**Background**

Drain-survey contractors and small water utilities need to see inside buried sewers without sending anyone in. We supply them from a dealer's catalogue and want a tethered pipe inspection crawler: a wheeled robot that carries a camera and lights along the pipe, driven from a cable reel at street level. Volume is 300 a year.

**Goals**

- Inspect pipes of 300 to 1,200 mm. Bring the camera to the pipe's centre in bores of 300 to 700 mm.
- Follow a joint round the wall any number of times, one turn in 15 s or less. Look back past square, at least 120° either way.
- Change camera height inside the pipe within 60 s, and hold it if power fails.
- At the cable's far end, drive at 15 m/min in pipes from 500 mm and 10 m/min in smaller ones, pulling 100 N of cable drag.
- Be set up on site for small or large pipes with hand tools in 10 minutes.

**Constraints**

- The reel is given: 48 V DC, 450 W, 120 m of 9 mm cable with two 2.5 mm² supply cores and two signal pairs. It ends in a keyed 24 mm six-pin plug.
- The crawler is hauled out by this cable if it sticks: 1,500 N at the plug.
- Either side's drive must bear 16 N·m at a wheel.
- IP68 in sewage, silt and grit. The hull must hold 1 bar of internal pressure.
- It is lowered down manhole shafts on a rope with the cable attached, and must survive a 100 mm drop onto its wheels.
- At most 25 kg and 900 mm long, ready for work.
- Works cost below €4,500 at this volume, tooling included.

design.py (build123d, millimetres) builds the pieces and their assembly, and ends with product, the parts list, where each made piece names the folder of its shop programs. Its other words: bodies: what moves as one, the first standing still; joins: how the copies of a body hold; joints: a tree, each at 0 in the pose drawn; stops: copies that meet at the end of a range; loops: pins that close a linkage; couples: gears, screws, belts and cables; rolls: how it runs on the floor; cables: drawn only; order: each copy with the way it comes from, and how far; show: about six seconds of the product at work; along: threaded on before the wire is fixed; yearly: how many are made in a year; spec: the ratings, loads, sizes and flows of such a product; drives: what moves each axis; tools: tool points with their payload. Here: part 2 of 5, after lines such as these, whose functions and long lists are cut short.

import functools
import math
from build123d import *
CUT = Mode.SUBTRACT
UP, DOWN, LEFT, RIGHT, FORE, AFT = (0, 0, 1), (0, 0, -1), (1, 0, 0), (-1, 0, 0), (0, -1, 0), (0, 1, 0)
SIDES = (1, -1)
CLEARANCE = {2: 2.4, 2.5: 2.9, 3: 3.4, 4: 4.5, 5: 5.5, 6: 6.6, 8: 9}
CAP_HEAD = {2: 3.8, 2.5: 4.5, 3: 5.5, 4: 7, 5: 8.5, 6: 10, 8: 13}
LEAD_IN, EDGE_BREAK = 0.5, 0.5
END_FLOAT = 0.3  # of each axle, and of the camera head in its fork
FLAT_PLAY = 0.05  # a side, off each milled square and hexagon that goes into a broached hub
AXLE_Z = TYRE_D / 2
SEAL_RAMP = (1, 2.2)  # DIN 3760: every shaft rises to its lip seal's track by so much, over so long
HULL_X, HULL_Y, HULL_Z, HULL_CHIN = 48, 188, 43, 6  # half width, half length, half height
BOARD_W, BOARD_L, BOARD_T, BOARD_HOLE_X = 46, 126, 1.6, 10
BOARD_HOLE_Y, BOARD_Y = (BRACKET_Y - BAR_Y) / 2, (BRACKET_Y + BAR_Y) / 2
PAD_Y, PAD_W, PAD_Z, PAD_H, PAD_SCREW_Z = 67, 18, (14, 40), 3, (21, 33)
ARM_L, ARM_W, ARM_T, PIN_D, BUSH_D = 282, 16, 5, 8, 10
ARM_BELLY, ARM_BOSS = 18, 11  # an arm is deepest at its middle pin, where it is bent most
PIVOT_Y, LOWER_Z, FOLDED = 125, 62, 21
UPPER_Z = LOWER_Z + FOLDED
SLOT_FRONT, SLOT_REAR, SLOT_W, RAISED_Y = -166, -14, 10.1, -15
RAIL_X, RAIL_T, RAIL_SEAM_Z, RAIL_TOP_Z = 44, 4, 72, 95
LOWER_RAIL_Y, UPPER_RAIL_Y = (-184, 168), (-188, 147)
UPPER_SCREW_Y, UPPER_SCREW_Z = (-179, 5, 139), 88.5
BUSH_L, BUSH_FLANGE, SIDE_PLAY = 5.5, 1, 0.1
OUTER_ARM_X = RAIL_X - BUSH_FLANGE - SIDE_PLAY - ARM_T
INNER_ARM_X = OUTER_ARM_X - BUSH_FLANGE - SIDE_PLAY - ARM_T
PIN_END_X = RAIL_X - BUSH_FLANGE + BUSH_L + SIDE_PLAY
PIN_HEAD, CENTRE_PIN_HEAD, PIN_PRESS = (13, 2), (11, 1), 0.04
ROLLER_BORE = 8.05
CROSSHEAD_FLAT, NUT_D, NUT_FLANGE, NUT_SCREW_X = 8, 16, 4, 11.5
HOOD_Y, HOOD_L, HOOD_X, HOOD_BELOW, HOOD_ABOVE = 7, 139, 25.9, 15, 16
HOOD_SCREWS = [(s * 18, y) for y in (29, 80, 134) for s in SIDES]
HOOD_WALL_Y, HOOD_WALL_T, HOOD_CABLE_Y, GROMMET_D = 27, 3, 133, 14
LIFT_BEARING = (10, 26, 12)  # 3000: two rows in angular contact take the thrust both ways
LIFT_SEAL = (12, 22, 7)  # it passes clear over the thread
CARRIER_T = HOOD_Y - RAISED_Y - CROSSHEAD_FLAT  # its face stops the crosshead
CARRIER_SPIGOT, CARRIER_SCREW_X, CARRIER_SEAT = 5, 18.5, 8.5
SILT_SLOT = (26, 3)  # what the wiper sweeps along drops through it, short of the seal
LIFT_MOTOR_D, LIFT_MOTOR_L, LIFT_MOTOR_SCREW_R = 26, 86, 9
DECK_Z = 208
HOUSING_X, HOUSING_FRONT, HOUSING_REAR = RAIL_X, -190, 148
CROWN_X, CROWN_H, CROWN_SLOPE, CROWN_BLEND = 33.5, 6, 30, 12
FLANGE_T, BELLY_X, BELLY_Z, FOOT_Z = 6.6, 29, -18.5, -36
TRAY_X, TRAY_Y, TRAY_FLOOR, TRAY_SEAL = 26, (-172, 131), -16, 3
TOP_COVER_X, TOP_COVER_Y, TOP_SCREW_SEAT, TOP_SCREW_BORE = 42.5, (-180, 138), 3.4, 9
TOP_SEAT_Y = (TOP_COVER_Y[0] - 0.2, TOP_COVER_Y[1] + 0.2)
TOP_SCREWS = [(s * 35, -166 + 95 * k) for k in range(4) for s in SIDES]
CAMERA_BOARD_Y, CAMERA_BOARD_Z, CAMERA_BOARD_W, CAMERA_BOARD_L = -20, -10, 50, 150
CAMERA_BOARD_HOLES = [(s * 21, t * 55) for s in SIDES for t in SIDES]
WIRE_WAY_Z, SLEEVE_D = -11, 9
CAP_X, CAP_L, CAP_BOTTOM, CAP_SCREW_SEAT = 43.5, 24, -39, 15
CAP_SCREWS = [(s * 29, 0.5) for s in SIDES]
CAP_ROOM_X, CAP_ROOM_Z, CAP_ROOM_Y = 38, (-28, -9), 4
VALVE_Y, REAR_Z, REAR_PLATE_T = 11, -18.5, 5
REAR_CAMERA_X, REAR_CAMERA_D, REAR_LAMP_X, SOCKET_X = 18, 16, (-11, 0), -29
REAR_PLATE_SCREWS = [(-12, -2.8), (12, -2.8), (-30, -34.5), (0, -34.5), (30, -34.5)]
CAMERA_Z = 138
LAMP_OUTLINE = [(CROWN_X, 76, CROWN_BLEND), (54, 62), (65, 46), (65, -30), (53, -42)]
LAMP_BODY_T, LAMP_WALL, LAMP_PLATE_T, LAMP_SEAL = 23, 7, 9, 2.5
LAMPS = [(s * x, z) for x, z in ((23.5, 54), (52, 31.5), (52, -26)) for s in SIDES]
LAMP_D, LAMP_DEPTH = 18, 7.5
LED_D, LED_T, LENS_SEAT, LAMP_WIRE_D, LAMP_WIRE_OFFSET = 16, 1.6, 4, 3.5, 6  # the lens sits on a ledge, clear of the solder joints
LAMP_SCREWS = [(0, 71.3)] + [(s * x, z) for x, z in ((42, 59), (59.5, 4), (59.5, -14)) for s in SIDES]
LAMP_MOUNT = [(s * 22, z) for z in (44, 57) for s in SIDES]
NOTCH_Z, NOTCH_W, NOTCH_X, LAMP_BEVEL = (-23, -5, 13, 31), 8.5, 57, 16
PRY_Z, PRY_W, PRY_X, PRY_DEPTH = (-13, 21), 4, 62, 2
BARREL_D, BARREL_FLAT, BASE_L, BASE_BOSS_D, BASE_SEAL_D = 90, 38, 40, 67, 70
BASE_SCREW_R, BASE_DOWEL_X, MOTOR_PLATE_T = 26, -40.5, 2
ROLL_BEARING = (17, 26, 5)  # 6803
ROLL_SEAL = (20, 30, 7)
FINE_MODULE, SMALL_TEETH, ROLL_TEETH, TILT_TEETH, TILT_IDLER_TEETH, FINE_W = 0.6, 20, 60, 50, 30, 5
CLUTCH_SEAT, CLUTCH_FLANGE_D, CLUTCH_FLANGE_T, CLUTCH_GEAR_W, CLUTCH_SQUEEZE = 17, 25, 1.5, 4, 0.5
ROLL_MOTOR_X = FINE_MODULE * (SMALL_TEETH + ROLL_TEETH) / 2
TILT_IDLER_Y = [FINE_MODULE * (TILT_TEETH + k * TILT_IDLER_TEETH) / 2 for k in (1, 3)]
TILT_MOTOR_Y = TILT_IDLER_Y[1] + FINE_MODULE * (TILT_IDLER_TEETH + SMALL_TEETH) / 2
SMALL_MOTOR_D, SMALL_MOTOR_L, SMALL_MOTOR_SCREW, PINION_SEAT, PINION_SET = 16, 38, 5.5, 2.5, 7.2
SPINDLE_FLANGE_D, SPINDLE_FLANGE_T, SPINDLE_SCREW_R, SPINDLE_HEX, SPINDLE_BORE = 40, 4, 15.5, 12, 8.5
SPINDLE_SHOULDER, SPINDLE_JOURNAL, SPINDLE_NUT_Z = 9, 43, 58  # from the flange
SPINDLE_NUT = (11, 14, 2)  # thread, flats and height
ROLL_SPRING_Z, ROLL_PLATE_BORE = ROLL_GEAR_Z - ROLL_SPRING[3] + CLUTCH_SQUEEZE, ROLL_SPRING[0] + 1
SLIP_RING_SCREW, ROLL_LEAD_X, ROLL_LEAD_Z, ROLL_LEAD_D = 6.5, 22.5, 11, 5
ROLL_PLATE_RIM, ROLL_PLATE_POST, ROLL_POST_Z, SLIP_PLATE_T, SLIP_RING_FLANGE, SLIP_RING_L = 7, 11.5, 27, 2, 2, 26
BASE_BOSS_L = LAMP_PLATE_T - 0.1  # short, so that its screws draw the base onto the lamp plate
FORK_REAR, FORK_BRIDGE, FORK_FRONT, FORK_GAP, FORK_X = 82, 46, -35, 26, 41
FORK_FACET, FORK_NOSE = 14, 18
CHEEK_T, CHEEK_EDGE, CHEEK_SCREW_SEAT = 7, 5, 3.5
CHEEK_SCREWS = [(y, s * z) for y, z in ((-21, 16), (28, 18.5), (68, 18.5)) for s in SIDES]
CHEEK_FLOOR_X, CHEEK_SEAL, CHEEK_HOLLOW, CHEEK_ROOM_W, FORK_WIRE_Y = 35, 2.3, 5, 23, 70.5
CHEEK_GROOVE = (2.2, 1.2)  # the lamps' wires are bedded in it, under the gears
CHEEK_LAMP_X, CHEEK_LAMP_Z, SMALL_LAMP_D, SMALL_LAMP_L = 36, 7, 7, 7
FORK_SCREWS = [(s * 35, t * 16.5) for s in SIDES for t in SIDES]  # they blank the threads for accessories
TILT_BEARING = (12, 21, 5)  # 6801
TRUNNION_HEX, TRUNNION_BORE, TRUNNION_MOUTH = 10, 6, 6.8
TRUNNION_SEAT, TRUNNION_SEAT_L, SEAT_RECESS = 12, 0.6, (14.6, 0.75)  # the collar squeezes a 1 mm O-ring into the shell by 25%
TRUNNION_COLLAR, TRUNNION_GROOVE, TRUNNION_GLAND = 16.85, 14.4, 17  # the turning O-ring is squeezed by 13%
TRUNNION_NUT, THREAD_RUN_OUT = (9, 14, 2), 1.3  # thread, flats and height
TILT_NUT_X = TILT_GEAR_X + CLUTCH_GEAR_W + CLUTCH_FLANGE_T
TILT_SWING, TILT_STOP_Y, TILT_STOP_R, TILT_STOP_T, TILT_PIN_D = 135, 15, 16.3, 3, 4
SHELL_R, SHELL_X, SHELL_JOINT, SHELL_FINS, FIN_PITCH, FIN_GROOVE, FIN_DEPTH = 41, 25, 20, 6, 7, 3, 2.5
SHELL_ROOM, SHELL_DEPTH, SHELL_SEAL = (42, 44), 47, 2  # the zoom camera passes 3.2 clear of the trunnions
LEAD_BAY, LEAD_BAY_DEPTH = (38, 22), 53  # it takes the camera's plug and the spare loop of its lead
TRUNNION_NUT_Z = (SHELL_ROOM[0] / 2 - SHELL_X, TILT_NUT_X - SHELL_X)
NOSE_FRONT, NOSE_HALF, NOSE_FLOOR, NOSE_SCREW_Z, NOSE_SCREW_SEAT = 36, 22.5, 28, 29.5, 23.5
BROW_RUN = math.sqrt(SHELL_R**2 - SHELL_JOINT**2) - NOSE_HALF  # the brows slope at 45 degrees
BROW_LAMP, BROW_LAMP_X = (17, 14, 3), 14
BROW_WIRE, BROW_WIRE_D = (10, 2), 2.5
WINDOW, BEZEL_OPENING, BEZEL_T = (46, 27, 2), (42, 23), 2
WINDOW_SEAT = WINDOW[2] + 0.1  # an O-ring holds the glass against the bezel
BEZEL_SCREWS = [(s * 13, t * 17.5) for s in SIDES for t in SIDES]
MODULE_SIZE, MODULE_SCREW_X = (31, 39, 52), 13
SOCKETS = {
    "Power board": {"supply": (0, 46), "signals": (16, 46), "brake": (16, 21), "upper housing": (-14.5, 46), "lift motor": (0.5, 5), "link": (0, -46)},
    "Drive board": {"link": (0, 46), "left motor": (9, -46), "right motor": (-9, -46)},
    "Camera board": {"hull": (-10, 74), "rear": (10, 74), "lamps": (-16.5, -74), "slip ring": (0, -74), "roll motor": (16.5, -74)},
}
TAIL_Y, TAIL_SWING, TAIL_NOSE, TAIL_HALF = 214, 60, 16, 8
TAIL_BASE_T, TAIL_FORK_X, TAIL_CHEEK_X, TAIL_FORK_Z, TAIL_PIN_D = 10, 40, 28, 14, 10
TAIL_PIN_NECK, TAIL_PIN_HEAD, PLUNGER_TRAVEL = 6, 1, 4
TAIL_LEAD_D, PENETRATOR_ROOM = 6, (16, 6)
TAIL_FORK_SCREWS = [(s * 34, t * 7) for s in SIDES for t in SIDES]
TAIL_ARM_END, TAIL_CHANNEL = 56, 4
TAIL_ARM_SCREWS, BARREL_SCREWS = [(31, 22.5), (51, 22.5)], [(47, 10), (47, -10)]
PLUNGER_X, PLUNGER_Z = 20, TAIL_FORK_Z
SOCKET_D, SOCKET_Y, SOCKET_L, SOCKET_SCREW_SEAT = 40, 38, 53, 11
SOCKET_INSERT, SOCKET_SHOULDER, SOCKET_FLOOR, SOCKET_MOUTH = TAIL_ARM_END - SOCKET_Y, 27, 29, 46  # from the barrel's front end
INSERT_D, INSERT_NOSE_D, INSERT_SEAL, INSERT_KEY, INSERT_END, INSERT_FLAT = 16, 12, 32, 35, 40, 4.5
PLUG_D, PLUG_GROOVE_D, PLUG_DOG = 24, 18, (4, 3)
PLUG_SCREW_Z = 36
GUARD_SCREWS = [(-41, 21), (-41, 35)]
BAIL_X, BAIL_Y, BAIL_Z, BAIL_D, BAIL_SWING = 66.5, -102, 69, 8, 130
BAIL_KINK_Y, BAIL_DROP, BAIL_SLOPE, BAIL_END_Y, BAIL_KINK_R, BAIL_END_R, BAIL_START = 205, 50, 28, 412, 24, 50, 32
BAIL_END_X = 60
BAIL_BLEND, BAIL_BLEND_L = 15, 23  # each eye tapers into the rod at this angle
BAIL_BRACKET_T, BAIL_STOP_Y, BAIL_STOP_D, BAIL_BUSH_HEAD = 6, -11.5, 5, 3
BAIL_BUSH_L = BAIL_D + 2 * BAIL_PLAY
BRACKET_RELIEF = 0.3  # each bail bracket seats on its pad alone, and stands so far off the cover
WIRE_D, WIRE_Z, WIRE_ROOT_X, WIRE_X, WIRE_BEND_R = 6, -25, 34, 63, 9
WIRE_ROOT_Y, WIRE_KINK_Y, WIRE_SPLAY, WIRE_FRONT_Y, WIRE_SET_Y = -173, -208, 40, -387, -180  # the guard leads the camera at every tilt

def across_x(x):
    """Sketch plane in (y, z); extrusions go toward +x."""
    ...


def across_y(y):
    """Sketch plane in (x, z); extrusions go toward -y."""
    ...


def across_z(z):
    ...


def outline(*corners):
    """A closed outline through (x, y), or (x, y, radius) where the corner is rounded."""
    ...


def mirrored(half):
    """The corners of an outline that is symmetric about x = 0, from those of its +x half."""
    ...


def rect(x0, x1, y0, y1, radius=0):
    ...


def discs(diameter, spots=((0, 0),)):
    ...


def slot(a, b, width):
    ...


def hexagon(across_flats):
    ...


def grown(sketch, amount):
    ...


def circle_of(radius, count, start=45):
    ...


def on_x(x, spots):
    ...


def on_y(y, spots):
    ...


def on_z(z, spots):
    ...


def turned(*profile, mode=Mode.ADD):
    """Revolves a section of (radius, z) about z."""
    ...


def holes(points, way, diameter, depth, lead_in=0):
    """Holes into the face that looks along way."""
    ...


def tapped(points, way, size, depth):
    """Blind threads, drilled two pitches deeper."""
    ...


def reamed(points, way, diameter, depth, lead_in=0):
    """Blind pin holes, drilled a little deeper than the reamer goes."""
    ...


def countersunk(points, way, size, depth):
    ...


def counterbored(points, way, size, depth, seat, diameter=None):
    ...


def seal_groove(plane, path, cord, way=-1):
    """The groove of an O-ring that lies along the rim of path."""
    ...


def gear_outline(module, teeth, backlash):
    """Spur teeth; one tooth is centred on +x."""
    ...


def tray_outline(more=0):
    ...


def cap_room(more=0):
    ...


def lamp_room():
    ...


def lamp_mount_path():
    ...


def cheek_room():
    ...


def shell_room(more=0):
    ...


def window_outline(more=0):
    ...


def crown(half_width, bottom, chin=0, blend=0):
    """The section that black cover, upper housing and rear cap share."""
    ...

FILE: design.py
def make_upper_rail():
    with BuildPart() as rail:
        extrude(rect(*UPPER_RAIL_Y, RAIL_SEAM_Z - UPPER_Z, RAIL_TOP_Z - UPPER_Z, 2), RAIL_T)
        extrude(slot((SLOT_FRONT, 0), (SLOT_REAR, 0), SLOT_W), RAIL_T, mode=CUT)
        holes([(PIVOT_Y, 0, RAIL_T)], UP, BUSH_D, RAIL_T)
        holes([(y, UPPER_SCREW_Z - UPPER_Z, RAIL_T) for y in UPPER_SCREW_Y], UP, CLEARANCE[5], RAIL_T)
    return rail.part


def scissor_arm(*bores, sunk=None):
    """bores: front, middle and rear. sunk: the head that lies flush in its middle."""
    with BuildPart() as arm:
        with BuildSketch() as blank:
            add(slot((-ARM_L / 2, 0), (ARM_L / 2, 0), ARM_W))
            add(outline((-ARM_L / 2, -ARM_W / 2), (0, -ARM_BELLY, ARM_L / 2), (ARM_L / 2, -ARM_W / 2)))
            Circle(ARM_BOSS)
            fillet([v for v in blank.vertices() if abs(v.X) < ARM_BOSS and v.Y > 0], ARM_BOSS)
        extrude(amount=ARM_T)
        for k, bore in enumerate(bores):
            holes([((k - 1) * ARM_L / 2, 0, ARM_T)], UP, bore, ARM_T)
        if sunk:
            holes([(0, 0, ARM_T)], UP, sunk[0] + 0.2, sunk[1])
    return arm.part


def make_outer_arm():
    return scissor_arm(PIN_D, PIN_D, PIN_D, sunk=CENTRE_PIN_HEAD)


def make_inner_arm():
    return scissor_arm(BUSH_D, BUSH_D, PIN_D)


def headed_pin(length, pressed, head):
    """pressed: the stretch under the head that is tight in its arm; the rest runs in a bush. A screw and washer keep it in."""
    tight, free, r, thick = (PIN_D + PIN_PRESS) / 2, PIN_D / 2 - 0.015, head[0] / 2, head[1]
    with BuildPart() as pin:
        turned((0, -thick), (r, -thick), (r, 0), (tight, 0), (tight, pressed - 0.4), (free, pressed), (free, length - 0.3), (free - 0.3, length), (0, length))
        holes([(0, 0, length)], UP, 5, length + thick)
    return pin.part


def make_short_pin():
    return headed_pin(PIN_END_X - OUTER_ARM_X, ARM_T, PIN_HEAD)


def make_long_pin():
    return headed_pin(PIN_END_X - INNER_ARM_X, ARM_T, PIN_HEAD)


def make_centre_pin():
    pressed = ARM_T - CENTRE_PIN_HEAD[1]
    return headed_pin(OUTER_ARM_X + pressed - INNER_ARM_X + SIDE_PLAY, pressed, CENTRE_PIN_HEAD)


def make_lift_roller():
    r, end = BUSH_D / 2 - 0.025, BUSH_FLANGE - BUSH_L
    with BuildPart() as roller:
        turned((ROLLER_BORE / 2, end), (r - 0.2, end), (r, end + 0.2), (r, 0), (7.5, 0), (7.5, BUSH_FLANGE), (ROLLER_BORE / 2, BUSH_FLANGE))
    return roller.part


def make_arm_spacer():
    with BuildPart() as spacer:
        turned((4.1, 0), (6.5, 0), (6.5, OUTER_ARM_X - INNER_ARM_X), (4.1, OUTER_ARM_X - INNER_ARM_X))
    return spacer.part


def make_crosshead():
    r, shoulder = PIN_D / 2 - 0.015, INNER_ARM_X - BUSH_FLANGE - SIDE_PLAY
    half = [(13, 18), (7, 24), (7, shoulder), (r, shoulder), (r, PIN_END_X - 0.3), (r - 0.3, PIN_END_X), (0, PIN_END_X)]
    with BuildPart() as head:
        turned(*[(x, -z) for x, z in reversed(half)], *half)
        for s in SIDES:
            extrude(across_y(s * CROSSHEAD_FLAT) * rect(-15, 15, -30, 30), -s * 10, mode=CUT)
            tapped([(0, 0, s * PIN_END_X)], (0, 0, s), 5, 10.5)
        holes([(0, -CROSSHEAD_FLAT, 0)], FORE, NUT_D, 2 * CROSSHEAD_FLAT, LEAD_IN)
        tapped([(0, -CROSSHEAD_FLAT, s * NUT_SCREW_X) for s in SIDES], FORE, 3, 7)
    return head.part


def make_lift_hood():
    motor, roof = HOOD_WALL_Y + HOOD_WALL_T, HOOD_ABOVE - 2.5
    with BuildPart() as hood:
        extrude(across_z(-HOOD_BELOW) * rect(-HOOD_X, HOOD_X, 0, HOOD_L, 2), HOOD_BELOW + HOOD_ABOVE)
        room = outline(*mirrored([(17.5, motor, 3.3), (17.5, motor + 8, 3.3), (14, motor + 11.5, 3.3), (14, HOOD_L - 5, 4.5)]))
        extrude(across_z(roof) * room, -2 * HOOD_BELOW, mode=CUT)
        holes([(0, 0, 0)], FORE, LIFT_BEARING[1], CARRIER_SPIGOT + LIFT_BEARING[2], LEAD_IN)
        holes([(0, 0, 0)], FORE, 23.5, HOOD_WALL_Y)
        holes([(0, 0, 0)], FORE, 13, motor)
        holes(on_y(HOOD_WALL_Y, circle_of(LIFT_MOTOR_SCREW_R, 4)), FORE, CLEARANCE[2.5], HOOD_WALL_T)
        tapped([(s * CARRIER_SCREW_X, 0, 0) for s in SIDES], FORE, 4, 12)
        tapped([(x, y - HOOD_Y, -HOOD_BELOW) for x, y in HOOD_SCREWS], DOWN, 4, 9.5)
    return hood.part


def make_seal_carrier():
    r, groove = LIFT_BEARING[1] / 2 - 0.02, LIFT_BEARING[1] / 2 - 1.15
    with BuildPart() as carrier:
        turned((0, CARRIER_T), (24.5, CARRIER_T), (24.5, 0), (r, 0), (r, -1.2), (groove, -1.2), (groove, -3.2), (r, -3.2), (r, LEAD_IN - CARRIER_SPIGOT),
               (r - LEAD_IN, -CARRIER_SPIGOT), (0, -CARRIER_SPIGOT))
        extrude(across_z(-CARRIER_SPIGOT) * rect(-30, 30, -14.5, 14.5), 2 * CARRIER_T, mode=Mode.INTERSECT)
        extrude(across_z(CARRIER_T) * rect(-SILT_SLOT[0] / 2, SILT_SLOT[0] / 2, -30, 30), -SILT_SLOT[1], mode=CUT)
        holes([(0, 0, CARRIER_T - SILT_SLOT[1])], UP, LIFT_SEAL[1], LIFT_SEAL[2] + 0.3, LEAD_IN)
        holes([(0, 0, CARRIER_T)], UP, 19, 2 * CARRIER_T)
        counterbored([(s * CARRIER_SCREW_X, 0, CARRIER_T) for s in SIDES], UP, 4, CARRIER_T, CARRIER_SEAT)
    return carrier.part


# ---------------------------------------------------------------- upper housing


def make_upper_housing():
    front, rear, block, rail_z = HOUSING_FRONT, HOUSING_REAR, 3.5, UPPER_SCREW_Z + AXLE_Z - DECK_Z
    with BuildPart() as housing:
        extrude(across_y(rear) * crown(HOUSING_X - 0.2, 0), rear - front)
        extrude(rect(-HOUSING_X, HOUSING_X, *TOP_SEAT_Y), CROWN_H, mode=CUT)
        extrude(rect(-HOUSING_X, HOUSING_X, front, rear), -FLANGE_T)
        # the belly lies between the scissor arms; end blocks and two bosses take the rails
        belly = [(HOUSING_X, front), (HOUSING_X, -172), (BELLY_X, -172, block), (BELLY_X, 135, block), (HOUSING_X, 135), (HOUSING_X, rear)]
        extrude(outline(*mirrored(belly)), BELLY_Z)
        boss = UPPER_SCREW_Y[1]
        extrude(outline(*mirrored([(1, boss - 14), (BELLY_X, boss - 14), (BELLY_X, boss - 7, block), (HOUSING_X, boss - 7), (HOUSING_X, boss + 7), (BELLY_X, boss + 7, block), (BELLY_X, boss + 14)])), -14.5)
        extrude(rect(-38, 38, front, -175, EDGE_BREAK), FOOT_Z)
        extrude(tray_outline(), TRAY_FLOOR, mode=CUT)
        ledges = [(x, y + CAMERA_BOARD_Y) for x, y in CAMERA_BOARD_HOLES]
        for x, y in ledges:
            s = math.copysign(1, x)
            ledge = outline((s * (TRAY_X + 1), y - 9), (s * TRAY_X, y - 9), (s * TRAY_X, y - 4, block), (x - s * 4, y - 4, 3), (x - s * 4, y + 4, 3), (s * TRAY_X, y + 4, block), (s * TRAY_X, y + 9), (s * (TRAY_X + 1), y + 9))
            extrude(across_z(TRAY_FLOOR) * ledge, CAMERA_BOARD_Z - TRAY_FLOOR)
        tapped(on_z(CAMERA_BOARD_Z, ledges), UP, 3, 5.2)
        seal_groove(across_z(0), tray_outline(TRAY_SEAL), 2)
        holes(on_z(0, TOP_SCREWS), UP, 4, FLANGE_T)
        for s in SIDES:
            tapped(on_x(s * HOUSING_X, [(y, rail_z) for y in UPPER_SCREW_Y]), (s, 0, 0), 5, 9.5)
        tapped(on_y(front, [(x, z + CAMERA_Z - DECK_Z) for x, z in LAMP_MOUNT]), FORE, 5, 10.5)
        holes([(0, front, WIRE_WAY_Z)], FORE, 10, TRAY_Y[0] - front)
        holes([(0, rear, WIRE_WAY_Z)], AFT, SLEEVE_D, rear - TRAY_Y[1])
        tapped(on_y(rear, CAP_SCREWS), AFT, 4, 6.2)
    return housing.part


def make_top_cover():
    with BuildPart() as cover:
        extrude(across_y(TOP_COVER_Y[1]) * crown(TOP_COVER_X, 0), TOP_COVER_Y[1] - TOP_COVER_Y[0])
        extrude(tray_outline(), CROWN_H - 2.5, mode=CUT)
        counterbored(on_z(CROWN_H, TOP_SCREWS), UP, 4, CROWN_H, CROWN_H - TOP_SCREW_SEAT, TOP_SCREW_BORE)
    return cover.part


def make_rear_cap():
    with BuildPart() as cap:
        extrude(across_y(CAP_L) * crown(CAP_X, CAP_BOTTOM, 5, CROWN_BLEND), CAP_L)
        extrude(across_x(-CAP_X) * outline((CAP_L, CROWN_H), (CAP_L - 4, CROWN_H), (CAP_L, CROWN_H - 4)), 2 * CAP_X, mode=CUT)
        extrude(across_y(CAP_L) * cap_room(), CAP_L - CAP_ROOM_Y, mode=CUT)
        seal_groove(across_y(CAP_L), cap_room(2.3), 1.5, 1)
        holes([(0, 0, WIRE_WAY_Z)], FORE, 8, CAP_L / 2)
        seal_groove(across_y(0), discs(11.5, [(0, WIRE_WAY_Z)]), 1.5)
        counterbored(on_y(CAP_L, CAP_SCREWS), AFT, 4, CAP_L, CAP_L - CAP_SCREW_SEAT)
        tapped(on_y(CAP_L, REAR_PLATE_SCREWS), AFT, 2.5, 6)
        holes([(CAP_X, VALVE_Y, REAR_Z)], LEFT, 10, CAP_X - CAP_ROOM_X + 3)  # M10 x 1 for the fill valve
    return cap.part


def make_rear_plate():
    with BuildPart() as plate:
        extrude(across_y(REAR_PLATE_T) * outline(*mirrored([(17, 1, 2), (21.5, -4, 3.5), (42.5, -4, 3), (42.5, -33, 2), (37.5, -38, 2)])), REAR_PLATE_T)
        holes([(REAR_CAMERA_X, REAR_PLATE_T, REAR_Z)], AFT, REAR_CAMERA_D, REAR_PLATE_T, 1)
        holes([(x, REAR_PLATE_T, REAR_Z) for x in REAR_LAMP_X], AFT, SMALL_LAMP_D, REAR_PLATE_T, LEAD_IN)
        holes([(SOCKET_X, REAR_PLATE_T, REAR_Z)], AFT, 16, REAR_PLATE_T)  # M16 x 1.5 for the M12 panel socket
        countersunk(on_y(REAR_PLATE_T, REAR_PLATE_SCREWS), AFT, 2.5, REAR_PLATE_T)
    return plate.part


# ---------------------------------------------------------------- lamp housing and camera


def lamp_wire(spot):
    """A lamp's wire hole lies off its middle, toward the camera."""
    return tuple(v * (1 - LAMP_WIRE_OFFSET / math.hypot(*spot)) for v in spot)


def make_lamp_housing():
    side, top = LAMP_OUTLINE[2][0], LAMP_OUTLINE[0][1]
    with BuildPart() as housing:
        extrude(across_y(0) * outline(*mirrored(LAMP_OUTLINE)), LAMP_BODY_T)
        for s in SIDES:  # bevelled flanks with cooling notches
            extrude(across_z(top) * outline((s * side, 0), (s * (side - LAMP_BEVEL * math.tan(math.radians(30))), 0), (s * side, -LAMP_BEVEL)), -2 * top, mode=CUT)
            for z in NOTCH_Z:
                extrude(across_y(0) * slot((s * (NOTCH_X + NOTCH_W / 2), z), (s * 2 * side, z), NOTCH_W), LAMP_BEVEL - 2, mode=CUT)
        extrude(across_y(-LAMP_WALL) * lamp_room(), LAMP_BODY_T, mode=CUT)
        seal_groove(across_y(-LAMP_BODY_T), grown(lamp_room(), LAMP_SEAL), 1.5)
        seal_groove(across_y(0), lamp_mount_path(), 1.5, 1)
        holes(on_y(0, LAMP_MOUNT), AFT, CLEARANCE[5], LAMP_WALL)
        holes([(0, 0, WIRE_WAY_Z + DECK_Z - CAMERA_Z - 0.5)], AFT, 10, LAMP_WALL)
        tapped(on_y(-LAMP_BODY_T, LAMP_SCREWS), FORE, 3, 6)
        extrude(across_y(-LAMP_WALL) * slot((0, 0), (0, 34), 24), -4, mode=CUT)  # room for the slip ring and its leads
    return housing.part


def make_lamp_plate():
    with BuildPart() as plate:
        extrude(across_y(0) * outline(*mirrored(LAMP_OUTLINE)), LAMP_PLATE_T)
        chamfer(plate.faces().sort_by(Axis.Y)[0].edges(), 1)
        holes([(0, -LAMP_PLATE_T, 0)], FORE, BASE_BOSS_D, LAMP_PLATE_T)
        seal_groove(across_y(-LAMP_PLATE_T), discs(BASE_SEAL_D + 1.5), 1.5)
        holes(on_y(-LAMP_PLATE_T, LAMPS), FORE, LAMP_D, LENS_SEAT, 1)
        holes(on_y(-LAMP_PLATE_T, LAMPS), FORE, LED_D, LAMP_DEPTH)
        holes(on_y(-LAMP_PLATE_T, map(lamp_wire, LAMPS)), FORE, LAMP_WIRE_D, LAMP_PLATE_T)
        countersunk(on_y(-LAMP_PLATE_T, LAMP_SCREWS), FORE, 3, LAMP_PLATE_T)
        reamed([(BASE_DOWEL_X, -LAMP_PLATE_T, 0)], FORE, 3, 5.5)
        for s, z in [(s, z) for s in SIDES for z in PRY_Z]:  # notches to prise it off its seal
            extrude(across_y(0) * slot((s * (PRY_X + PRY_W / 2), z), (s * 2 * PRY_X, z), PRY_W), PRY_DEPTH, mode=CUT)
    return plate.part


def make_camera_base():
    boss, rear = BASE_BOSS_D / 2 - 0.03, -BASE_BOSS_L
    with BuildPart() as base:
        turned((0, rear), (boss - LEAD_IN, rear), (boss, rear + LEAD_IN), (boss, 0), (BARREL_D / 2, 0), (BARREL_D / 2, BASE_L - 1), (BARREL_D / 2 - 1, BASE_L), (0, BASE_L))
        extrude(across_z(rear) * rect(-BARREL_D, BARREL_D, -BARREL_FLAT, BARREL_FLAT), 2 * BASE_L, mode=Mode.INTERSECT)
        holes([(0, 0, BASE_L)], UP, ROLL_SEAL[1], ROLL_SEAL[2], LEAD_IN)
        holes([(0, 0, BASE_L)], UP, ROLL_BEARING[1], SPINDLE_SHOULDER - 1 + ROLL_BEARING[2])
        holes([(0, 0, rear)], DOWN, ROLL_BEARING[1], BASE_L + 1 - SPINDLE_JOURNAL - rear, LEAD_IN)
        holes([(0, 0, rear)], DOWN, 23, 2 * BASE_L)
        extrude(across_z(rear) * slot((ROLL_MOTOR_X, 0), (ROLL_MOTOR_X - 1, 6.5), SMALL_MOTOR_D + 0.6), SMALL_MOTOR_L + 3, mode=CUT)  # roll motor and its lead
        tapped(on_z(rear, circle_of(BASE_SCREW_R, 4)), DOWN, 4, 9.5)
        holes(on_z(rear, circle_of(ROLL_MOTOR_X, 4, 0)[1:]), DOWN, SMALL_MOTOR_D, SMALL_MOTOR_L)  # lightening
        reamed([(BASE_DOWEL_X, 0, 0)], DOWN, 3, 5.5)
    return base.part


def make_roll_motor_plate():
    """Its rim bears on the back of the lamp plate; two posts carry the slip ring."""
    posts, lead = [(0, s * ROLL_POST_Z) for s in SIDES], (-ROLL_LEAD_X, ROLL_LEAD_Z)
    with BuildPart() as plate:
        extrude(discs(80) & rect(-BARREL_D, BARREL_D, -BASE_BOSS_D / 2, BASE_BOSS_D / 2), ROLL_PLATE_RIM)
        extrude(discs(9, posts), ROLL_PLATE_POST)
        with BuildSketch(across_z(MOTOR_PLATE_T)):
            Circle(20)
            add([slot((0, 0), (-ROLL_MOTOR_X - 2, 0), 17), slot((0, 0), lead, 8)])
        extrude(amount=ROLL_PLATE_RIM, mode=CUT)
        holes([(0, 0, MOTOR_PLATE_T)], UP, ROLL_PLATE_BORE, MOTOR_PLATE_T)
        holes(on_z(ROLL_PLATE_RIM, circle_of(BASE_SCREW_R, 4)), UP, CLEARANCE[4], ROLL_PLATE_RIM)
        holes([(-ROLL_MOTOR_X, 0, MOTOR_PLATE_T)], UP, 6, MOTOR_PLATE_T)
        holes([(*lead, MOTOR_PLATE_T)], UP, ROLL_LEAD_D, MOTOR_PLATE_T)  # the motor's lead
        countersunk([(s * SMALL_MOTOR_SCREW - ROLL_MOTOR_X, 0, MOTOR_PLATE_T) for s in SIDES], UP, 2, MOTOR_PLATE_T)
        tapped(on_z(ROLL_PLATE_POST, posts), UP, 3, 5)
    return plate.part


def make_slip_ring_plate():
    posts = [(0, s * ROLL_POST_Z) for s in SIDES]
    with BuildPart() as plate:
        extrude(rect(-10, 10, -ROLL_POST_Z - 5, ROLL_POST_Z + 5, 5), SLIP_PLATE_T)
        holes([(0, 0, SLIP_PLATE_T)], UP, SPINDLE_BORE + 0.1, SLIP_PLATE_T)
        holes(on_z(SLIP_PLATE_T, posts), UP, CLEARANCE[3], SLIP_PLATE_T)
        holes([(s * SLIP_RING_SCREW, 0, SLIP_PLATE_T) for s in SIDES], UP, 2, SLIP_PLATE_T)
    return plate.part


def make_roll_spindle():
    """The clutch spring bears on a shoulder, and so puts no load on the bearings."""
    seal, journal, screwed = ROLL_SEAL[0] / 2, ROLL_BEARING[0] / 2, SPINDLE_NUT[0] / 2
    flange, groove = SPINDLE_FLANGE_D / 2 - 0.02, SPINDLE_JOURNAL + ROLL_BEARING[2]
    run_out, end = SPINDLE_NUT_Z - THREAD_RUN_OUT, SPINDLE_NUT_Z + SPINDLE_NUT[2] + LEAD_IN
    with BuildPart() as spindle:
        turned((SPINDLE_BORE / 2, -SPINDLE_FLANGE_T), (flange, -SPINDLE_FLANGE_T), (flange, 0), (seal, 0), (seal, SPINDLE_SHOULDER - SEAL_RAMP[1]), (journal + 0.7, SPINDLE_SHOULDER),
               (journal, SPINDLE_SHOULDER), (journal, groove), (8.1, groove), (8.1, groove + 1.1), (journal, groove + 1.1), (journal, ROLL_SPRING_Z - LEAD_IN), (journal - LEAD_IN, ROLL_SPRING_Z),
               (7.2, ROLL_SPRING_Z), (7.2, run_out), (screwed, run_out), (screwed, end - 0.3), (screwed - 0.3, end), (SPINDLE_BORE / 2, end))
        extrude(across_z(ROLL_SPRING_Z) * (discs(20) - hexagon(SPINDLE_HEX - 2 * FLAT_PLAY)), run_out - ROLL_SPRING_Z, mode=CUT)
        countersunk(on_z(0, circle_of(SPINDLE_SCREW_R, 4)), UP, 3, SPINDLE_FLANGE_T)
    return spindle.part


def clutch_hub(drive):
    """A hexagon drives it; its gear can slip on the seat."""
    r, end = CLUTCH_SEAT / 2 - 0.02, CLUTCH_FLANGE_T + CLUTCH_GEAR_W - 0.3
    with BuildPart() as hub:
        turned((0, 0), (CLUTCH_FLANGE_D / 2, 0), (CLUTCH_FLANGE_D / 2, CLUTCH_FLANGE_T), (r, CLUTCH_FLANGE_T), (r, end - 0.3), (r - 0.3, end), (0, end))
        extrude(hexagon(drive), end, mode=CUT)
    return hub.part


def make_roll_clutch_hub():
    return clutch_hub(SPINDLE_HEX)


def make_tilt_clutch_hub():
    return clutch_hub(TRUNNION_HEX)


def clutch_gear(teeth):
    with BuildPart() as gear:
        extrude(gear_outline(FINE_MODULE, teeth, 0.06), CLUTCH_GEAR_W)
        holes([(0, 0, CLUTCH_GEAR_W)], UP, CLUTCH_SEAT, CLUTCH_GEAR_W, 0.3)
    return gear.part


def make_roll_gear():
    return clutch_gear(ROLL_TEETH)


def make_tilt_gear():
    return clutch_gear(TILT_TEETH)


def make_small_pinion():
    with BuildPart() as pinion:
        extrude(gear_outline(FINE_MODULE, SMALL_TEETH, 0.06), FINE_W)
        extrude(discs(9.5), FINE_W + 4.5)
        holes([(0, 0, 0)], DOWN, 3, 2 * FINE_W)
        holes([(5, 0, PINION_SET)], LEFT, 2.5, 5)
    return pinion.part


def make_tilt_idler():
    with BuildPart() as idler:
        extrude(gear_outline(FINE_MODULE, TILT_IDLER_TEETH, 0.06), FINE_W)
        extrude(across_z(-0.4) * discs(7), 10.2)
        holes([(0, 0, -0.4)], DOWN, 4.05, 11)
    return idler.part

def make_camera_fork():
    cheek_z, floor, seat = BARREL_FLAT - FORK_FACET, CHEEK_FLOOR_X, TILT_BEARING[2] + END_FLOAT / 2
    with BuildPart() as fork:
        extrude(across_y(FORK_REAR) * outline(*mirrored([(FORK_X - FORK_FACET, BARREL_FLAT), (FORK_X, cheek_z), (FORK_X, -cheek_z), (FORK_X - FORK_FACET, -BARREL_FLAT)])), FORK_REAR - FORK_FRONT)
        for s in SIDES:
            extrude(across_x(-FORK_X) * outline((FORK_FRONT, s * BARREL_FLAT), (FORK_FRONT + FORK_NOSE, s * BARREL_FLAT), (FORK_FRONT, s * (BARREL_FLAT - FORK_NOSE))), 2 * FORK_X, mode=CUT)
        extrude(across_y(FORK_BRIDGE) * rect(-FORK_GAP, FORK_GAP, -BARREL_D, BARREL_D), BARREL_D, mode=CUT)
        for s in SIDES:
            way = (s, 0, 0)
            extrude(across_x(s * floor) * cheek_room(), s * FORK_X, mode=CUT)
            extrude(across_x(s * floor) * (cheek_room() - grown(cheek_room(), -CHEEK_GROOVE[0])), -s * CHEEK_GROOVE[1], dir=LEFT, mode=CUT)
            seal_groove(across_x(s * FORK_X), grown(cheek_room(), CHEEK_SEAL), 1.5, -s)
            holes([(s * floor, 0, 0)], way, TILT_BEARING[1], seat, LEAD_IN)
            holes([(s * (floor - seat), 0, 0)], way, TRUNNION_GLAND, floor - FORK_GAP, 0.4)
            tapped(on_x(s * FORK_X, CHEEK_SCREWS), way, 2.5, 5.5)
            lamps = [(s * CHEEK_LAMP_X, FORK_FRONT, t * CHEEK_LAMP_Z) for t in SIDES]
            holes(lamps, FORE, SMALL_LAMP_D, SMALL_LAMP_L + 1, LEAD_IN)
            holes(lamps, FORE, 3, 14)
        tapped(on_y(FORK_FRONT, FORK_SCREWS), FORE, 2.5, 8.3)
        holes(on_y(FORK_FRONT, FORK_SCREWS), FORE, CAP_HEAD[2.5] + 0.5, 2.5)
        reamed([(floor, y, 0) for y in TILT_IDLER_Y], LEFT, TILT_PIN_D, 6)
        reamed([(-floor, TILT_STOP_Y, 0)], RIGHT, TILT_PIN_D, 6)
        holes([(-floor, TILT_MOTOR_Y, 0)], RIGHT, SMALL_MOTOR_D + 0.5, 2 * floor - MOTOR_PLATE_T)
        holes([(floor, TILT_MOTOR_Y, 0)], LEFT, 6, MOTOR_PLATE_T)
        countersunk([(floor, TILT_MOTOR_Y, s * SMALL_MOTOR_SCREW) for s in SIDES], LEFT, 2, MOTOR_PLATE_T)
        holes([(floor, FORK_WIRE_Y, 0)], LEFT, 8, 2 * floor)
        holes([(0, FORK_REAR, 0)], AFT, SPINDLE_FLANGE_D, SPINDLE_FLANGE_T, LEAD_IN)
        holes([(0, FORK_REAR, 0)], AFT, SPINDLE_BORE, FORK_REAR - FORK_WIRE_Y)
        seal_groove(across_y(FORK_REAR - SPINDLE_FLANGE_T), discs(15.5), 1.5, 1)
        tapped(on_y(FORK_REAR - SPINDLE_FLANGE_T, circle_of(SPINDLE_SCREW_R, 4)), AFT, 3, 7)
    return fork.part


def make_cheek_cover():
    half = BARREL_FLAT - FORK_FACET
    corner = half - (BARREL_FLAT - FORK_NOSE)
    with BuildPart() as cover:
        extrude(outline((FORK_REAR, -half), (FORK_REAR, half), (FORK_FRONT + corner, half), (FORK_FRONT, half - corner), (FORK_FRONT, corner - half), (FORK_FRONT + corner, -half)), CHEEK_T)
        chamfer(cover.faces().sort_by(Axis.Z)[-1].edges(), CHEEK_EDGE)
        extrude(cheek_room(), CHEEK_HOLLOW, mode=CUT)
        counterbored(on_z(CHEEK_T, CHEEK_SCREWS), UP, 2.5, CHEEK_T, CHEEK_T - CHEEK_SCREW_SEAT)
    return cover.part


def make_trunnion():
    """A nut inside the shell draws its collar home. Its two hexagons are in line: one keys it in the shell, the other carries clutch or stop."""
    r, collar, seat, screwed, bore = TILT_BEARING[0] / 2, TRUNNION_COLLAR / 2, TRUNNION_SEAT / 2, TRUNNION_NUT[0] / 2, TRUNNION_BORE / 2
    bearing, mouth = CHEEK_FLOOR_X - SHELL_X, TRUNNION_MOUTH / 2
    shoulder = bearing - TILT_BEARING[2]
    inner, outer = (z + s * THREAD_RUN_OUT for z, s in zip(TRUNNION_NUT_Z, SIDES))
    start, end = (z - s * (TRUNNION_NUT[2] + 0.3) for z, s in zip(TRUNNION_NUT_Z, SIDES))
    flats = discs(20) - hexagon(TRUNNION_HEX - 2 * FLAT_PLAY)
    with BuildPart() as trunnion:
        turned((bore, start + mouth - bore), (mouth, start), (screwed - 0.3, start), (screwed, start + 0.3), (screwed, inner), (seat, inner), (seat, 0), (collar, 0),
               (collar, shoulder - 0.8), (collar - 0.3, shoulder - 0.5), (r + 1, shoulder - 0.5), (r + 1, shoulder), (r, shoulder),
               (r, outer), (screwed, outer), (screwed, end - 0.3), (screwed - 0.3, end), (mouth, end), (bore, end - mouth + bore))
        turned((TRUNNION_GROOVE / 2, 1.75), (collar, 1.75), (collar, 3.75), (TRUNNION_GROOVE / 2, 3.75), mode=CUT)
        extrude(across_z(bearing) * flats, outer - bearing, mode=CUT)
        extrude(across_z(inner) * flats, -TRUNNION_SEAT_L - inner, mode=CUT)
    return trunnion.part


def make_tilt_stop():
    """Its lug looks ahead with the camera, and meets a pin at both ends of the swing."""
    length, half = TILT_NUT_X - CHEEK_FLOOR_X, math.radians(180 - TILT_SWING)
    apex = -TILT_PIN_D / 2 / math.sin(half)
    with BuildPart() as stop:
        with BuildSketch(across_z(length - TILT_STOP_T)) as lug:
            add(outline((apex, 0), *[(apex - 20, s * 20 * math.tan(half)) for s in SIDES]))
            Circle(TILT_STOP_R, mode=Mode.INTERSECT)
            Circle(7.4)
            fillet([v for v in lug.vertices() if abs(v.Y) > 1 and math.hypot(v.X, v.Y) < 8], 3.5)
        extrude(amount=TILT_STOP_T)
        extrude(discs(14.8), length)
        extrude(hexagon(TRUNNION_HEX), length, mode=CUT)
    return stop.part


def make_tilt_shell():
    with BuildPart() as shell:
        Cylinder(SHELL_R, 2 * SHELL_X)
        for k in range(SHELL_FINS):  # cooling grooves
            z = (k - (SHELL_FINS - 1) / 2) * FIN_PITCH - FIN_GROOVE / 2
            turned((SHELL_R - FIN_DEPTH, z), (SHELL_R + 1, z), (SHELL_R + 1, z + FIN_GROOVE), (SHELL_R - FIN_DEPTH, z + FIN_GROOVE), mode=CUT)
        joint = Plane((-SHELL_JOINT, 0, 0), UP, RIGHT)
        extrude(joint * rect(-SHELL_R, SHELL_R, -SHELL_R, SHELL_R), SHELL_R, mode=CUT)
        extrude(joint * shell_room(), -SHELL_DEPTH, mode=CUT)
        extrude(joint * rect(-LEAD_BAY[0] / 2, LEAD_BAY[0] / 2, -LEAD_BAY[1] / 2, LEAD_BAY[1] / 2, 6.5), -LEAD_BAY_DEPTH, mode=CUT)
        seal_groove(joint, shell_room(SHELL_SEAL), 1.5)
        for s in SIDES:
            holes([(0, 0, s * SHELL_X)], (0, 0, s), *SEAT_RECESS)
        extrude(hexagon(TRUNNION_HEX), SHELL_X, both=True, mode=CUT)  # it clocks both trunnions to the line of sight
        tapped([(-SHELL_JOINT, s * NOSE_SCREW_Z, 0) for s in SIDES], RIGHT, 4, 8)
    return shell.part


def brow(t):
    """The middle of the upper (1) or lower (-1) brow, with y toward the window."""
    return Plane((0, t * (NOSE_HALF + BROW_RUN / 2), NOSE_FRONT - SHELL_JOINT - BROW_RUN / 2), (-t, 0, 0), (0, t, 1))


def brow_lamp_outline(x=0, more=0):
    width, height = BROW_LAMP[0] / 2 + more, BROW_LAMP[1] / 2 + more
    return rect(x - width, x + width, -height, height, 2.2 + more)


def make_camera_nose():
    half, depth = NOSE_HALF + BROW_RUN, NOSE_FRONT - SHELL_JOINT
    with BuildPart() as nose:
        extrude(across_x(-SHELL_X) * outline(*mirrored([(half, 0), (half, depth - BROW_RUN), (NOSE_HALF, depth)])), 2 * SHELL_X)
        extrude(shell_room(), NOSE_FLOOR - SHELL_JOINT, mode=CUT)
        extrude(across_z(depth) * window_outline(0.1), -WINDOW_SEAT, mode=CUT)
        seal_groove(across_z(depth - WINDOW_SEAT), window_outline(-1.8), 1.5)
        holes([(0, 0, depth)], UP, 19, depth)
        countersunk([(s * MODULE_SCREW_X, 0, depth - WINDOW_SEAT) for s in SIDES], UP, 2, depth)
        tapped(on_z(depth, BEZEL_SCREWS), UP, 2, 4.8)
        counterbored([(0, s * NOSE_SCREW_Z, depth) for s in SIDES], UP, 4, depth, NOSE_FRONT - NOSE_SCREW_SEAT)
        for plane, s in [(brow(t), s) for t in SIDES for s in SIDES]:  # lamps that tilt with the camera
            extrude(plane * brow_lamp_outline(s * BROW_LAMP_X, 0.05), -BROW_LAMP[2], dir=plane.z_dir, mode=CUT)
            holes([plane.from_local_coords((s * BROW_WIRE[0], BROW_WIRE[1]))], tuple(plane.z_dir), BROW_WIRE_D, 10)
    return nose.part


def make_bezel():
    ear = [(7, 16, 2), (9, NOSE_HALF - 0.5, 3), (18, NOSE_HALF - 0.5, 4), (SHELL_X, 13, 6)]
    with BuildPart() as bezel:
        extrude(outline(*mirrored([*[(x, -y, r) for x, y, r in ear], *reversed(ear)])), BEZEL_T)
        extrude(rect(-BEZEL_OPENING[0] / 2, BEZEL_OPENING[0] / 2, -BEZEL_OPENING[1] / 2, BEZEL_OPENING[1] / 2, 6), BEZEL_T, mode=CUT)
        countersunk(on_z(BEZEL_T, BEZEL_SCREWS), UP, 2, BEZEL_T)
    return bezel.part


# ---------------------------------------------------------------- tail, bail and guards


def make_tail_fork():
    foot, gap, z = HULL_Y - TAIL_Y, TAIL_HALF + 0.2, TAIL_FORK_Z
    with BuildPart() as fork:
        extrude(across_y(foot + TAIL_BASE_T) * rect(-TAIL_FORK_X, TAIL_FORK_X, -z, z), TAIL_BASE_T)
        extrude(across_x(-TAIL_CHEEK_X) * outline((foot, -z), (z - 6, -z), (z, 6 - z), (z, z), (foot, z)), 2 * TAIL_CHEEK_X)
        extrude(across_y(foot + TAIL_BASE_T) * rect(-gap, gap, -z, z), -4 * z, mode=CUT)
        for s in SIDES:
            holes([(s * TAIL_CHEEK_X, 0, 0)], (s, 0, 0), TAIL_PIN_D, TAIL_CHEEK_X, TAIL_PIN_HEAD + 0.1)
        for width, depth in (PENETRATOR_ROOM, (TAIL_LEAD_D + 1, TAIL_BASE_T)):  # it slides up round the penetrator and its lead
            extrude(across_y(foot) * slot((0, 0), (0, 2 * z), width), -depth, mode=CUT)
        holes(on_y(foot + TAIL_BASE_T, TAIL_FORK_SCREWS), AFT, CLEARANCE[5], TAIL_BASE_T)
        holes([(PLUNGER_X, 0, z)], UP, 8, z)  # M8 x 1 for the index plunger
        holes([(-PLUNGER_X, 0, z)], UP, 4, z)
    return fork.part


def tail_arm(hand):
    """One half of the knuckle, from the parting face out; hand: 1 left, -1 right."""
    swing = math.radians(TAIL_SWING)
    stop = (-TAIL_NOSE * math.cos(swing), TAIL_NOSE * math.sin(swing))
    brow = (stop[0] + (20 - stop[1]) * math.tan(swing), 20)
    with BuildPart() as arm:
        body = outline((-TAIL_NOSE, -TAIL_FORK_Z), (-12, -18), (TAIL_ARM_END, -18), (TAIL_ARM_END, 27, 2), (27, 27, 2), (20, 20, 4.5), brow, stop, (-14, 6), (-TAIL_NOSE, -5))
        extrude(body, hand * TAIL_HALF)
        chamfer(arm.faces().sort_by(Axis((0, 0, 0), (0, 0, hand)))[-1].edges(), EDGE_BREAK)
        channel = outline((-20, -6), (0, -TAIL_CHANNEL), (TAIL_ARM_END + 5, -TAIL_CHANNEL), (TAIL_ARM_END + 5, TAIL_CHANNEL), (3, TAIL_CHANNEL, 15), (-6, 24), (-20, 24))
        extrude(channel, hand * TAIL_CHANNEL, mode=CUT)
        holes([(0, 0, 0)], (0, 0, -hand), TAIL_PIN_D, TAIL_HALF)
        holes(on_z(0, BARREL_SCREWS), (0, 0, -hand), CLEARANCE[5], TAIL_HALF)
        if hand > 0:
            countersunk(on_z(TAIL_HALF, TAIL_ARM_SCREWS), UP, 3, TAIL_HALF)
        else:
            holes(on_z(0, TAIL_ARM_SCREWS), UP, 3, TAIL_HALF)
    return arm.part


def make_left_tail_arm():
    return tail_arm(1)


def make_right_tail_arm():
    return tail_arm(-1)


def make_tail_pin():
    """Its sunk head lets it in one way only, and stops it with its groove under the plunger."""
    r, length, lock = TAIL_PIN_D / 2 - 0.02, TAIL_CHEEK_X - TAIL_CHANNEL, TAIL_CHEEK_X - PLUNGER_X
    with BuildPart() as pin:
        turned((0, 0), (r + TAIL_PIN_HEAD - 0.2, 0), (r + TAIL_PIN_HEAD - 0.2, 0.2), (r, TAIL_PIN_HEAD), (r, lock - 2.05), (TAIL_PIN_NECK / 2, lock - 2.05),
               (TAIL_PIN_NECK / 2, lock + 2.05), (r, lock + 2.05), (r, length - LEAD_IN), (r - LEAD_IN, length), (0, length))
        tapped([(0, 0, 0)], DOWN, 4, 3.5)  # to draw it out
    return pin.part


def make_tether_barrel():
    r = SOCKET_D / 2
    with BuildPart() as barrel:
        turned((0, 0), (r - 3, 0), (r, 3), (r, SOCKET_L - 1), (r - 1, SOCKET_L), (0, SOCKET_L))
        holes([(0, 0, SOCKET_L)], UP, 30, SOCKET_L - SOCKET_MOUTH)
        holes([(0, 0, SOCKET_MOUTH)], UP, PLUG_D, SOCKET_MOUTH - SOCKET_FLOOR, LEAD_IN)
        holes([(0, 0, 0)], DOWN, INSERT_D, SOCKET_SHOULDER)
        holes([(0, 0, 0)], DOWN, INSERT_NOSE_D + 1, SOCKET_L)
        for s in SIDES:
            holes([(s * r, 0, PLUG_SCREW_Z)], (s, 0, 0), 6, r)
        extrude(rect(-TAIL_HALF - 0.02, TAIL_HALF + 0.02, -r, r), SOCKET_INSERT, mode=CUT)
        screws = [(z, y - SOCKET_Y) for y, z in BARREL_SCREWS]
        counterbored(on_x(r, screws), LEFT, 5, r, r - SOCKET_SCREW_SEAT)
        holes(on_x(0, screws), LEFT, 5, r)
    return barrel.part


def make_cable_guard():
    with BuildPart() as guard:
        extrude(across_z(-11) * outline((5, 0), (5, 8), (-7, 8, 4.5), (-7, 57), (-12, 57), (-15, 54), (-15, 0)), 22)
        extrude(across_x(-20) * slot((20, 0), (46, 0), 11), 20, mode=CUT)
        holes([(0, 8, s * (GUARD_SCREWS[1][1] - GUARD_SCREWS[0][1]) / 2) for s in SIDES], AFT, CLEARANCE[4], 8)
    return guard.part


def bail_bracket(hand):
    """From its inner face out, the pivot at the origin; hand: 1 left, -1 right."""
    pad, way = -PAD_Y - BAIL_Y, (0, 0, hand)
    low, high = (z - BAIL_Z for z in PAD_Z)
    with BuildPart() as bracket:
        extrude(outline((-17, 15, 3), (-17, -10, 6), (pad - 12, -26, 12), (pad - 12, low - 3, 4), (pad + 12, low - 3, 4), (pad + 12, 15, 3)), hand * BAIL_BRACKET_T)
        chamfer(bracket.faces().sort_by(Axis((0, 0, 0), way))[-1].edges(), EDGE_BREAK)
        extrude(rect(pad - PAD_W / 2 - 0.05, pad + PAD_W / 2 + 0.05, low - 0.05, high + 0.05, 3.5), hand * PAD_H, mode=CUT)  # it keys on the cover's pad
        extrude(rect(pad - PAD_W, pad + PAD_W, -BAIL_Z, HULL_Z + 1 - BAIL_Z), hand * BRACKET_RELIEF, mode=CUT)
        holes([(pad, z - BAIL_Z, hand * BAIL_BRACKET_T) for z in PAD_SCREW_Z], way, CLEARANCE[4], BAIL_BRACKET_T)
        holes([(0, 0, hand * BAIL_BRACKET_T)], way, 5, BAIL_BRACKET_T)  # M5 for the pivot
        holes([(BAIL_STOP_Y, 0, hand * BAIL_BRACKET_T)], way, BAIL_STOP_D, BAIL_BRACKET_T)
    return bracket.part


def make_left_bail_bracket():
    return bail_bracket(1)


def make_right_bail_bracket():
    return bail_bracket(-1)


def make_bail_eye():
    """Its toe rests under the stop pin; its shoulder meets the pin squarely when the crawler hangs on the bail."""
    r, a = BAIL_STOP_D / 2, math.radians(180 - BAIL_SWING)
    shoulder = [(u * math.cos(a) + r * math.sin(a), u * math.sin(a) - r * math.cos(a)) for u in (14, 5)]
    with BuildPart() as eye:
        with BuildSketch():
            Circle(8)
            add(outline((-13.5, -r), (-13.5, -8, 3), (10, -8), (BAIL_START, -BAIL_D / 2), (BAIL_START, BAIL_D / 2), (*shoulder[0], 1), shoulder[1], (0, -r)))
        extrude(amount=BAIL_D)
        root, rise = BAIL_START - BAIL_BLEND_L, BAIL_BLEND_L * math.tan(math.radians(BAIL_BLEND))
        blend = outline((BAIL_START, BAIL_D / 2), (BAIL_START, 2 * BAIL_D), (root, 2 * BAIL_D), (root, BAIL_D / 2 + rise))
        revolve(across_z(BAIL_D / 2) * blend, Axis((0, 0, BAIL_D / 2), LEFT), mode=CUT)
        holes([(0, 0, BAIL_D)], UP, 10, BAIL_D)
    return eye.part


def make_bail_bush():
    length = BAIL_BUSH_L + BAIL_BUSH_HEAD
    with BuildPart() as bush:
        turned((0, 0), (4.96, 0), (4.96, BAIL_BUSH_L), (8.5, BAIL_BUSH_L), (8.5, length - 0.5), (8, length), (0, length))
        countersunk([(0, 0, length)], UP, 5, length)
    return bush.part


def bent_rod(diameter, half, radii):
    """A rod that is symmetric about x = 0, through the corners of its +x half."""
    corners = [Vector(c) for c in mirrored(half)]
    with BuildPart() as rod:
        with BuildLine() as path:
            start = corners[0]
            for a, b, c, radius in zip(corners, corners[1:], corners[2:], radii + radii[::-1]):
                before, after = (b - a).normalized(), (c - b).normalized()
                back = radius * math.tan(math.radians(before.get_angle(after)) / 2)
                Line(start, b - before * back)
                TangentArc(b - before * back, start := b + after * back, tangent=before)
            Line(start, corners[-1])
        with BuildSketch(Plane(corners[0], z_dir=corners[1] - corners[0])):
            Circle(diameter / 2)
        sweep(path=path.wire())
    return rod.part


BAIL_RUN = BAIL_DROP / math.tan(math.radians(BAIL_SLOPE))
BAIL_PATH = [(BAIL_X, BAIL_START, 0), (BAIL_X, BAIL_KINK_Y - BAIL_Y, 0), (BAIL_END_X, BAIL_KINK_Y - BAIL_Y + BAIL_RUN, -BAIL_DROP), (BAIL_END_X, BAIL_END_Y - BAIL_Y, -BAIL_DROP)]
BAIL_RADII = [BAIL_KINK_R, BAIL_KINK_R, BAIL_END_R]
WIRE_RUN = (WIRE_X - WIRE_ROOT_X) / math.tan(math.radians(WIRE_SPLAY))
WIRE_PATH = [(x, y - WIRE_ROOT_Y, 0) for x, y in ((WIRE_ROOT_X, WIRE_ROOT_Y), (WIRE_ROOT_X, WIRE_KINK_Y), (WIRE_X, WIRE_KINK_Y - WIRE_RUN), (WIRE_X, WIRE_FRONT_Y))]
WIRE_RADII = [WIRE_BEND_R] * 3


def make_bail():
    return bent_rod(BAIL_D, BAIL_PATH, BAIL_RADII)


def make_wire_guard():
    return bent_rod(WIRE_D, WIRE_PATH, WIRE_RADII)


# ---------------------------------------------------------------- circuit boards

HULL_BOARD_HOLES = [(s * BOARD_HOLE_X, t * BOARD_HOLE_Y) for s in SIDES for t in SIDES]


def socket_pegs(board):
    """Micro-Fit 3.0 sockets stand on pegs 4.65 behind the mouth: one under four or six ways, two under twelve."""
    pegs = {"link": (-5.35, 5.35), "supply": (), "signals": (), "lift motor": ()}
    return [(x + dx, y - math.copysign(4.65, y)) for name, (x, y) in SOCKETS[board].items() for dx in pegs.get(name, (0,))]


def bare_board(width, length, spots, pegs=()):
    with BuildPart() as board:
        extrude(rect(-width / 2, width / 2, -length / 2, length / 2), BOARD_T)
        holes(on_z(BOARD_T, spots), UP, 3.2, BOARD_T)
        if pegs:
            holes(on_z(BOARD_T, pegs), UP, 3, BOARD_T)
    return board.part


def make_power_board():
    return bare_board(BOARD_W, BOARD_L, HULL_BOARD_HOLES, socket_pegs("Power board"))


def make_drive_board():
    return bare_board(BOARD_W, BOARD_L, HULL_BOARD_HOLES, socket_pegs("Drive board"))


def make_camera_board():
    return bare_board(CAMERA_BOARD_W, CAMERA_BOARD_L, CAMERA_BOARD_HOLES)


# ---------------------------------------------------------------- bought parts

CAP, BUTTON, SUNK, SET = "ISO4762", "ISO7380", "ISO10642", "ISO4026"
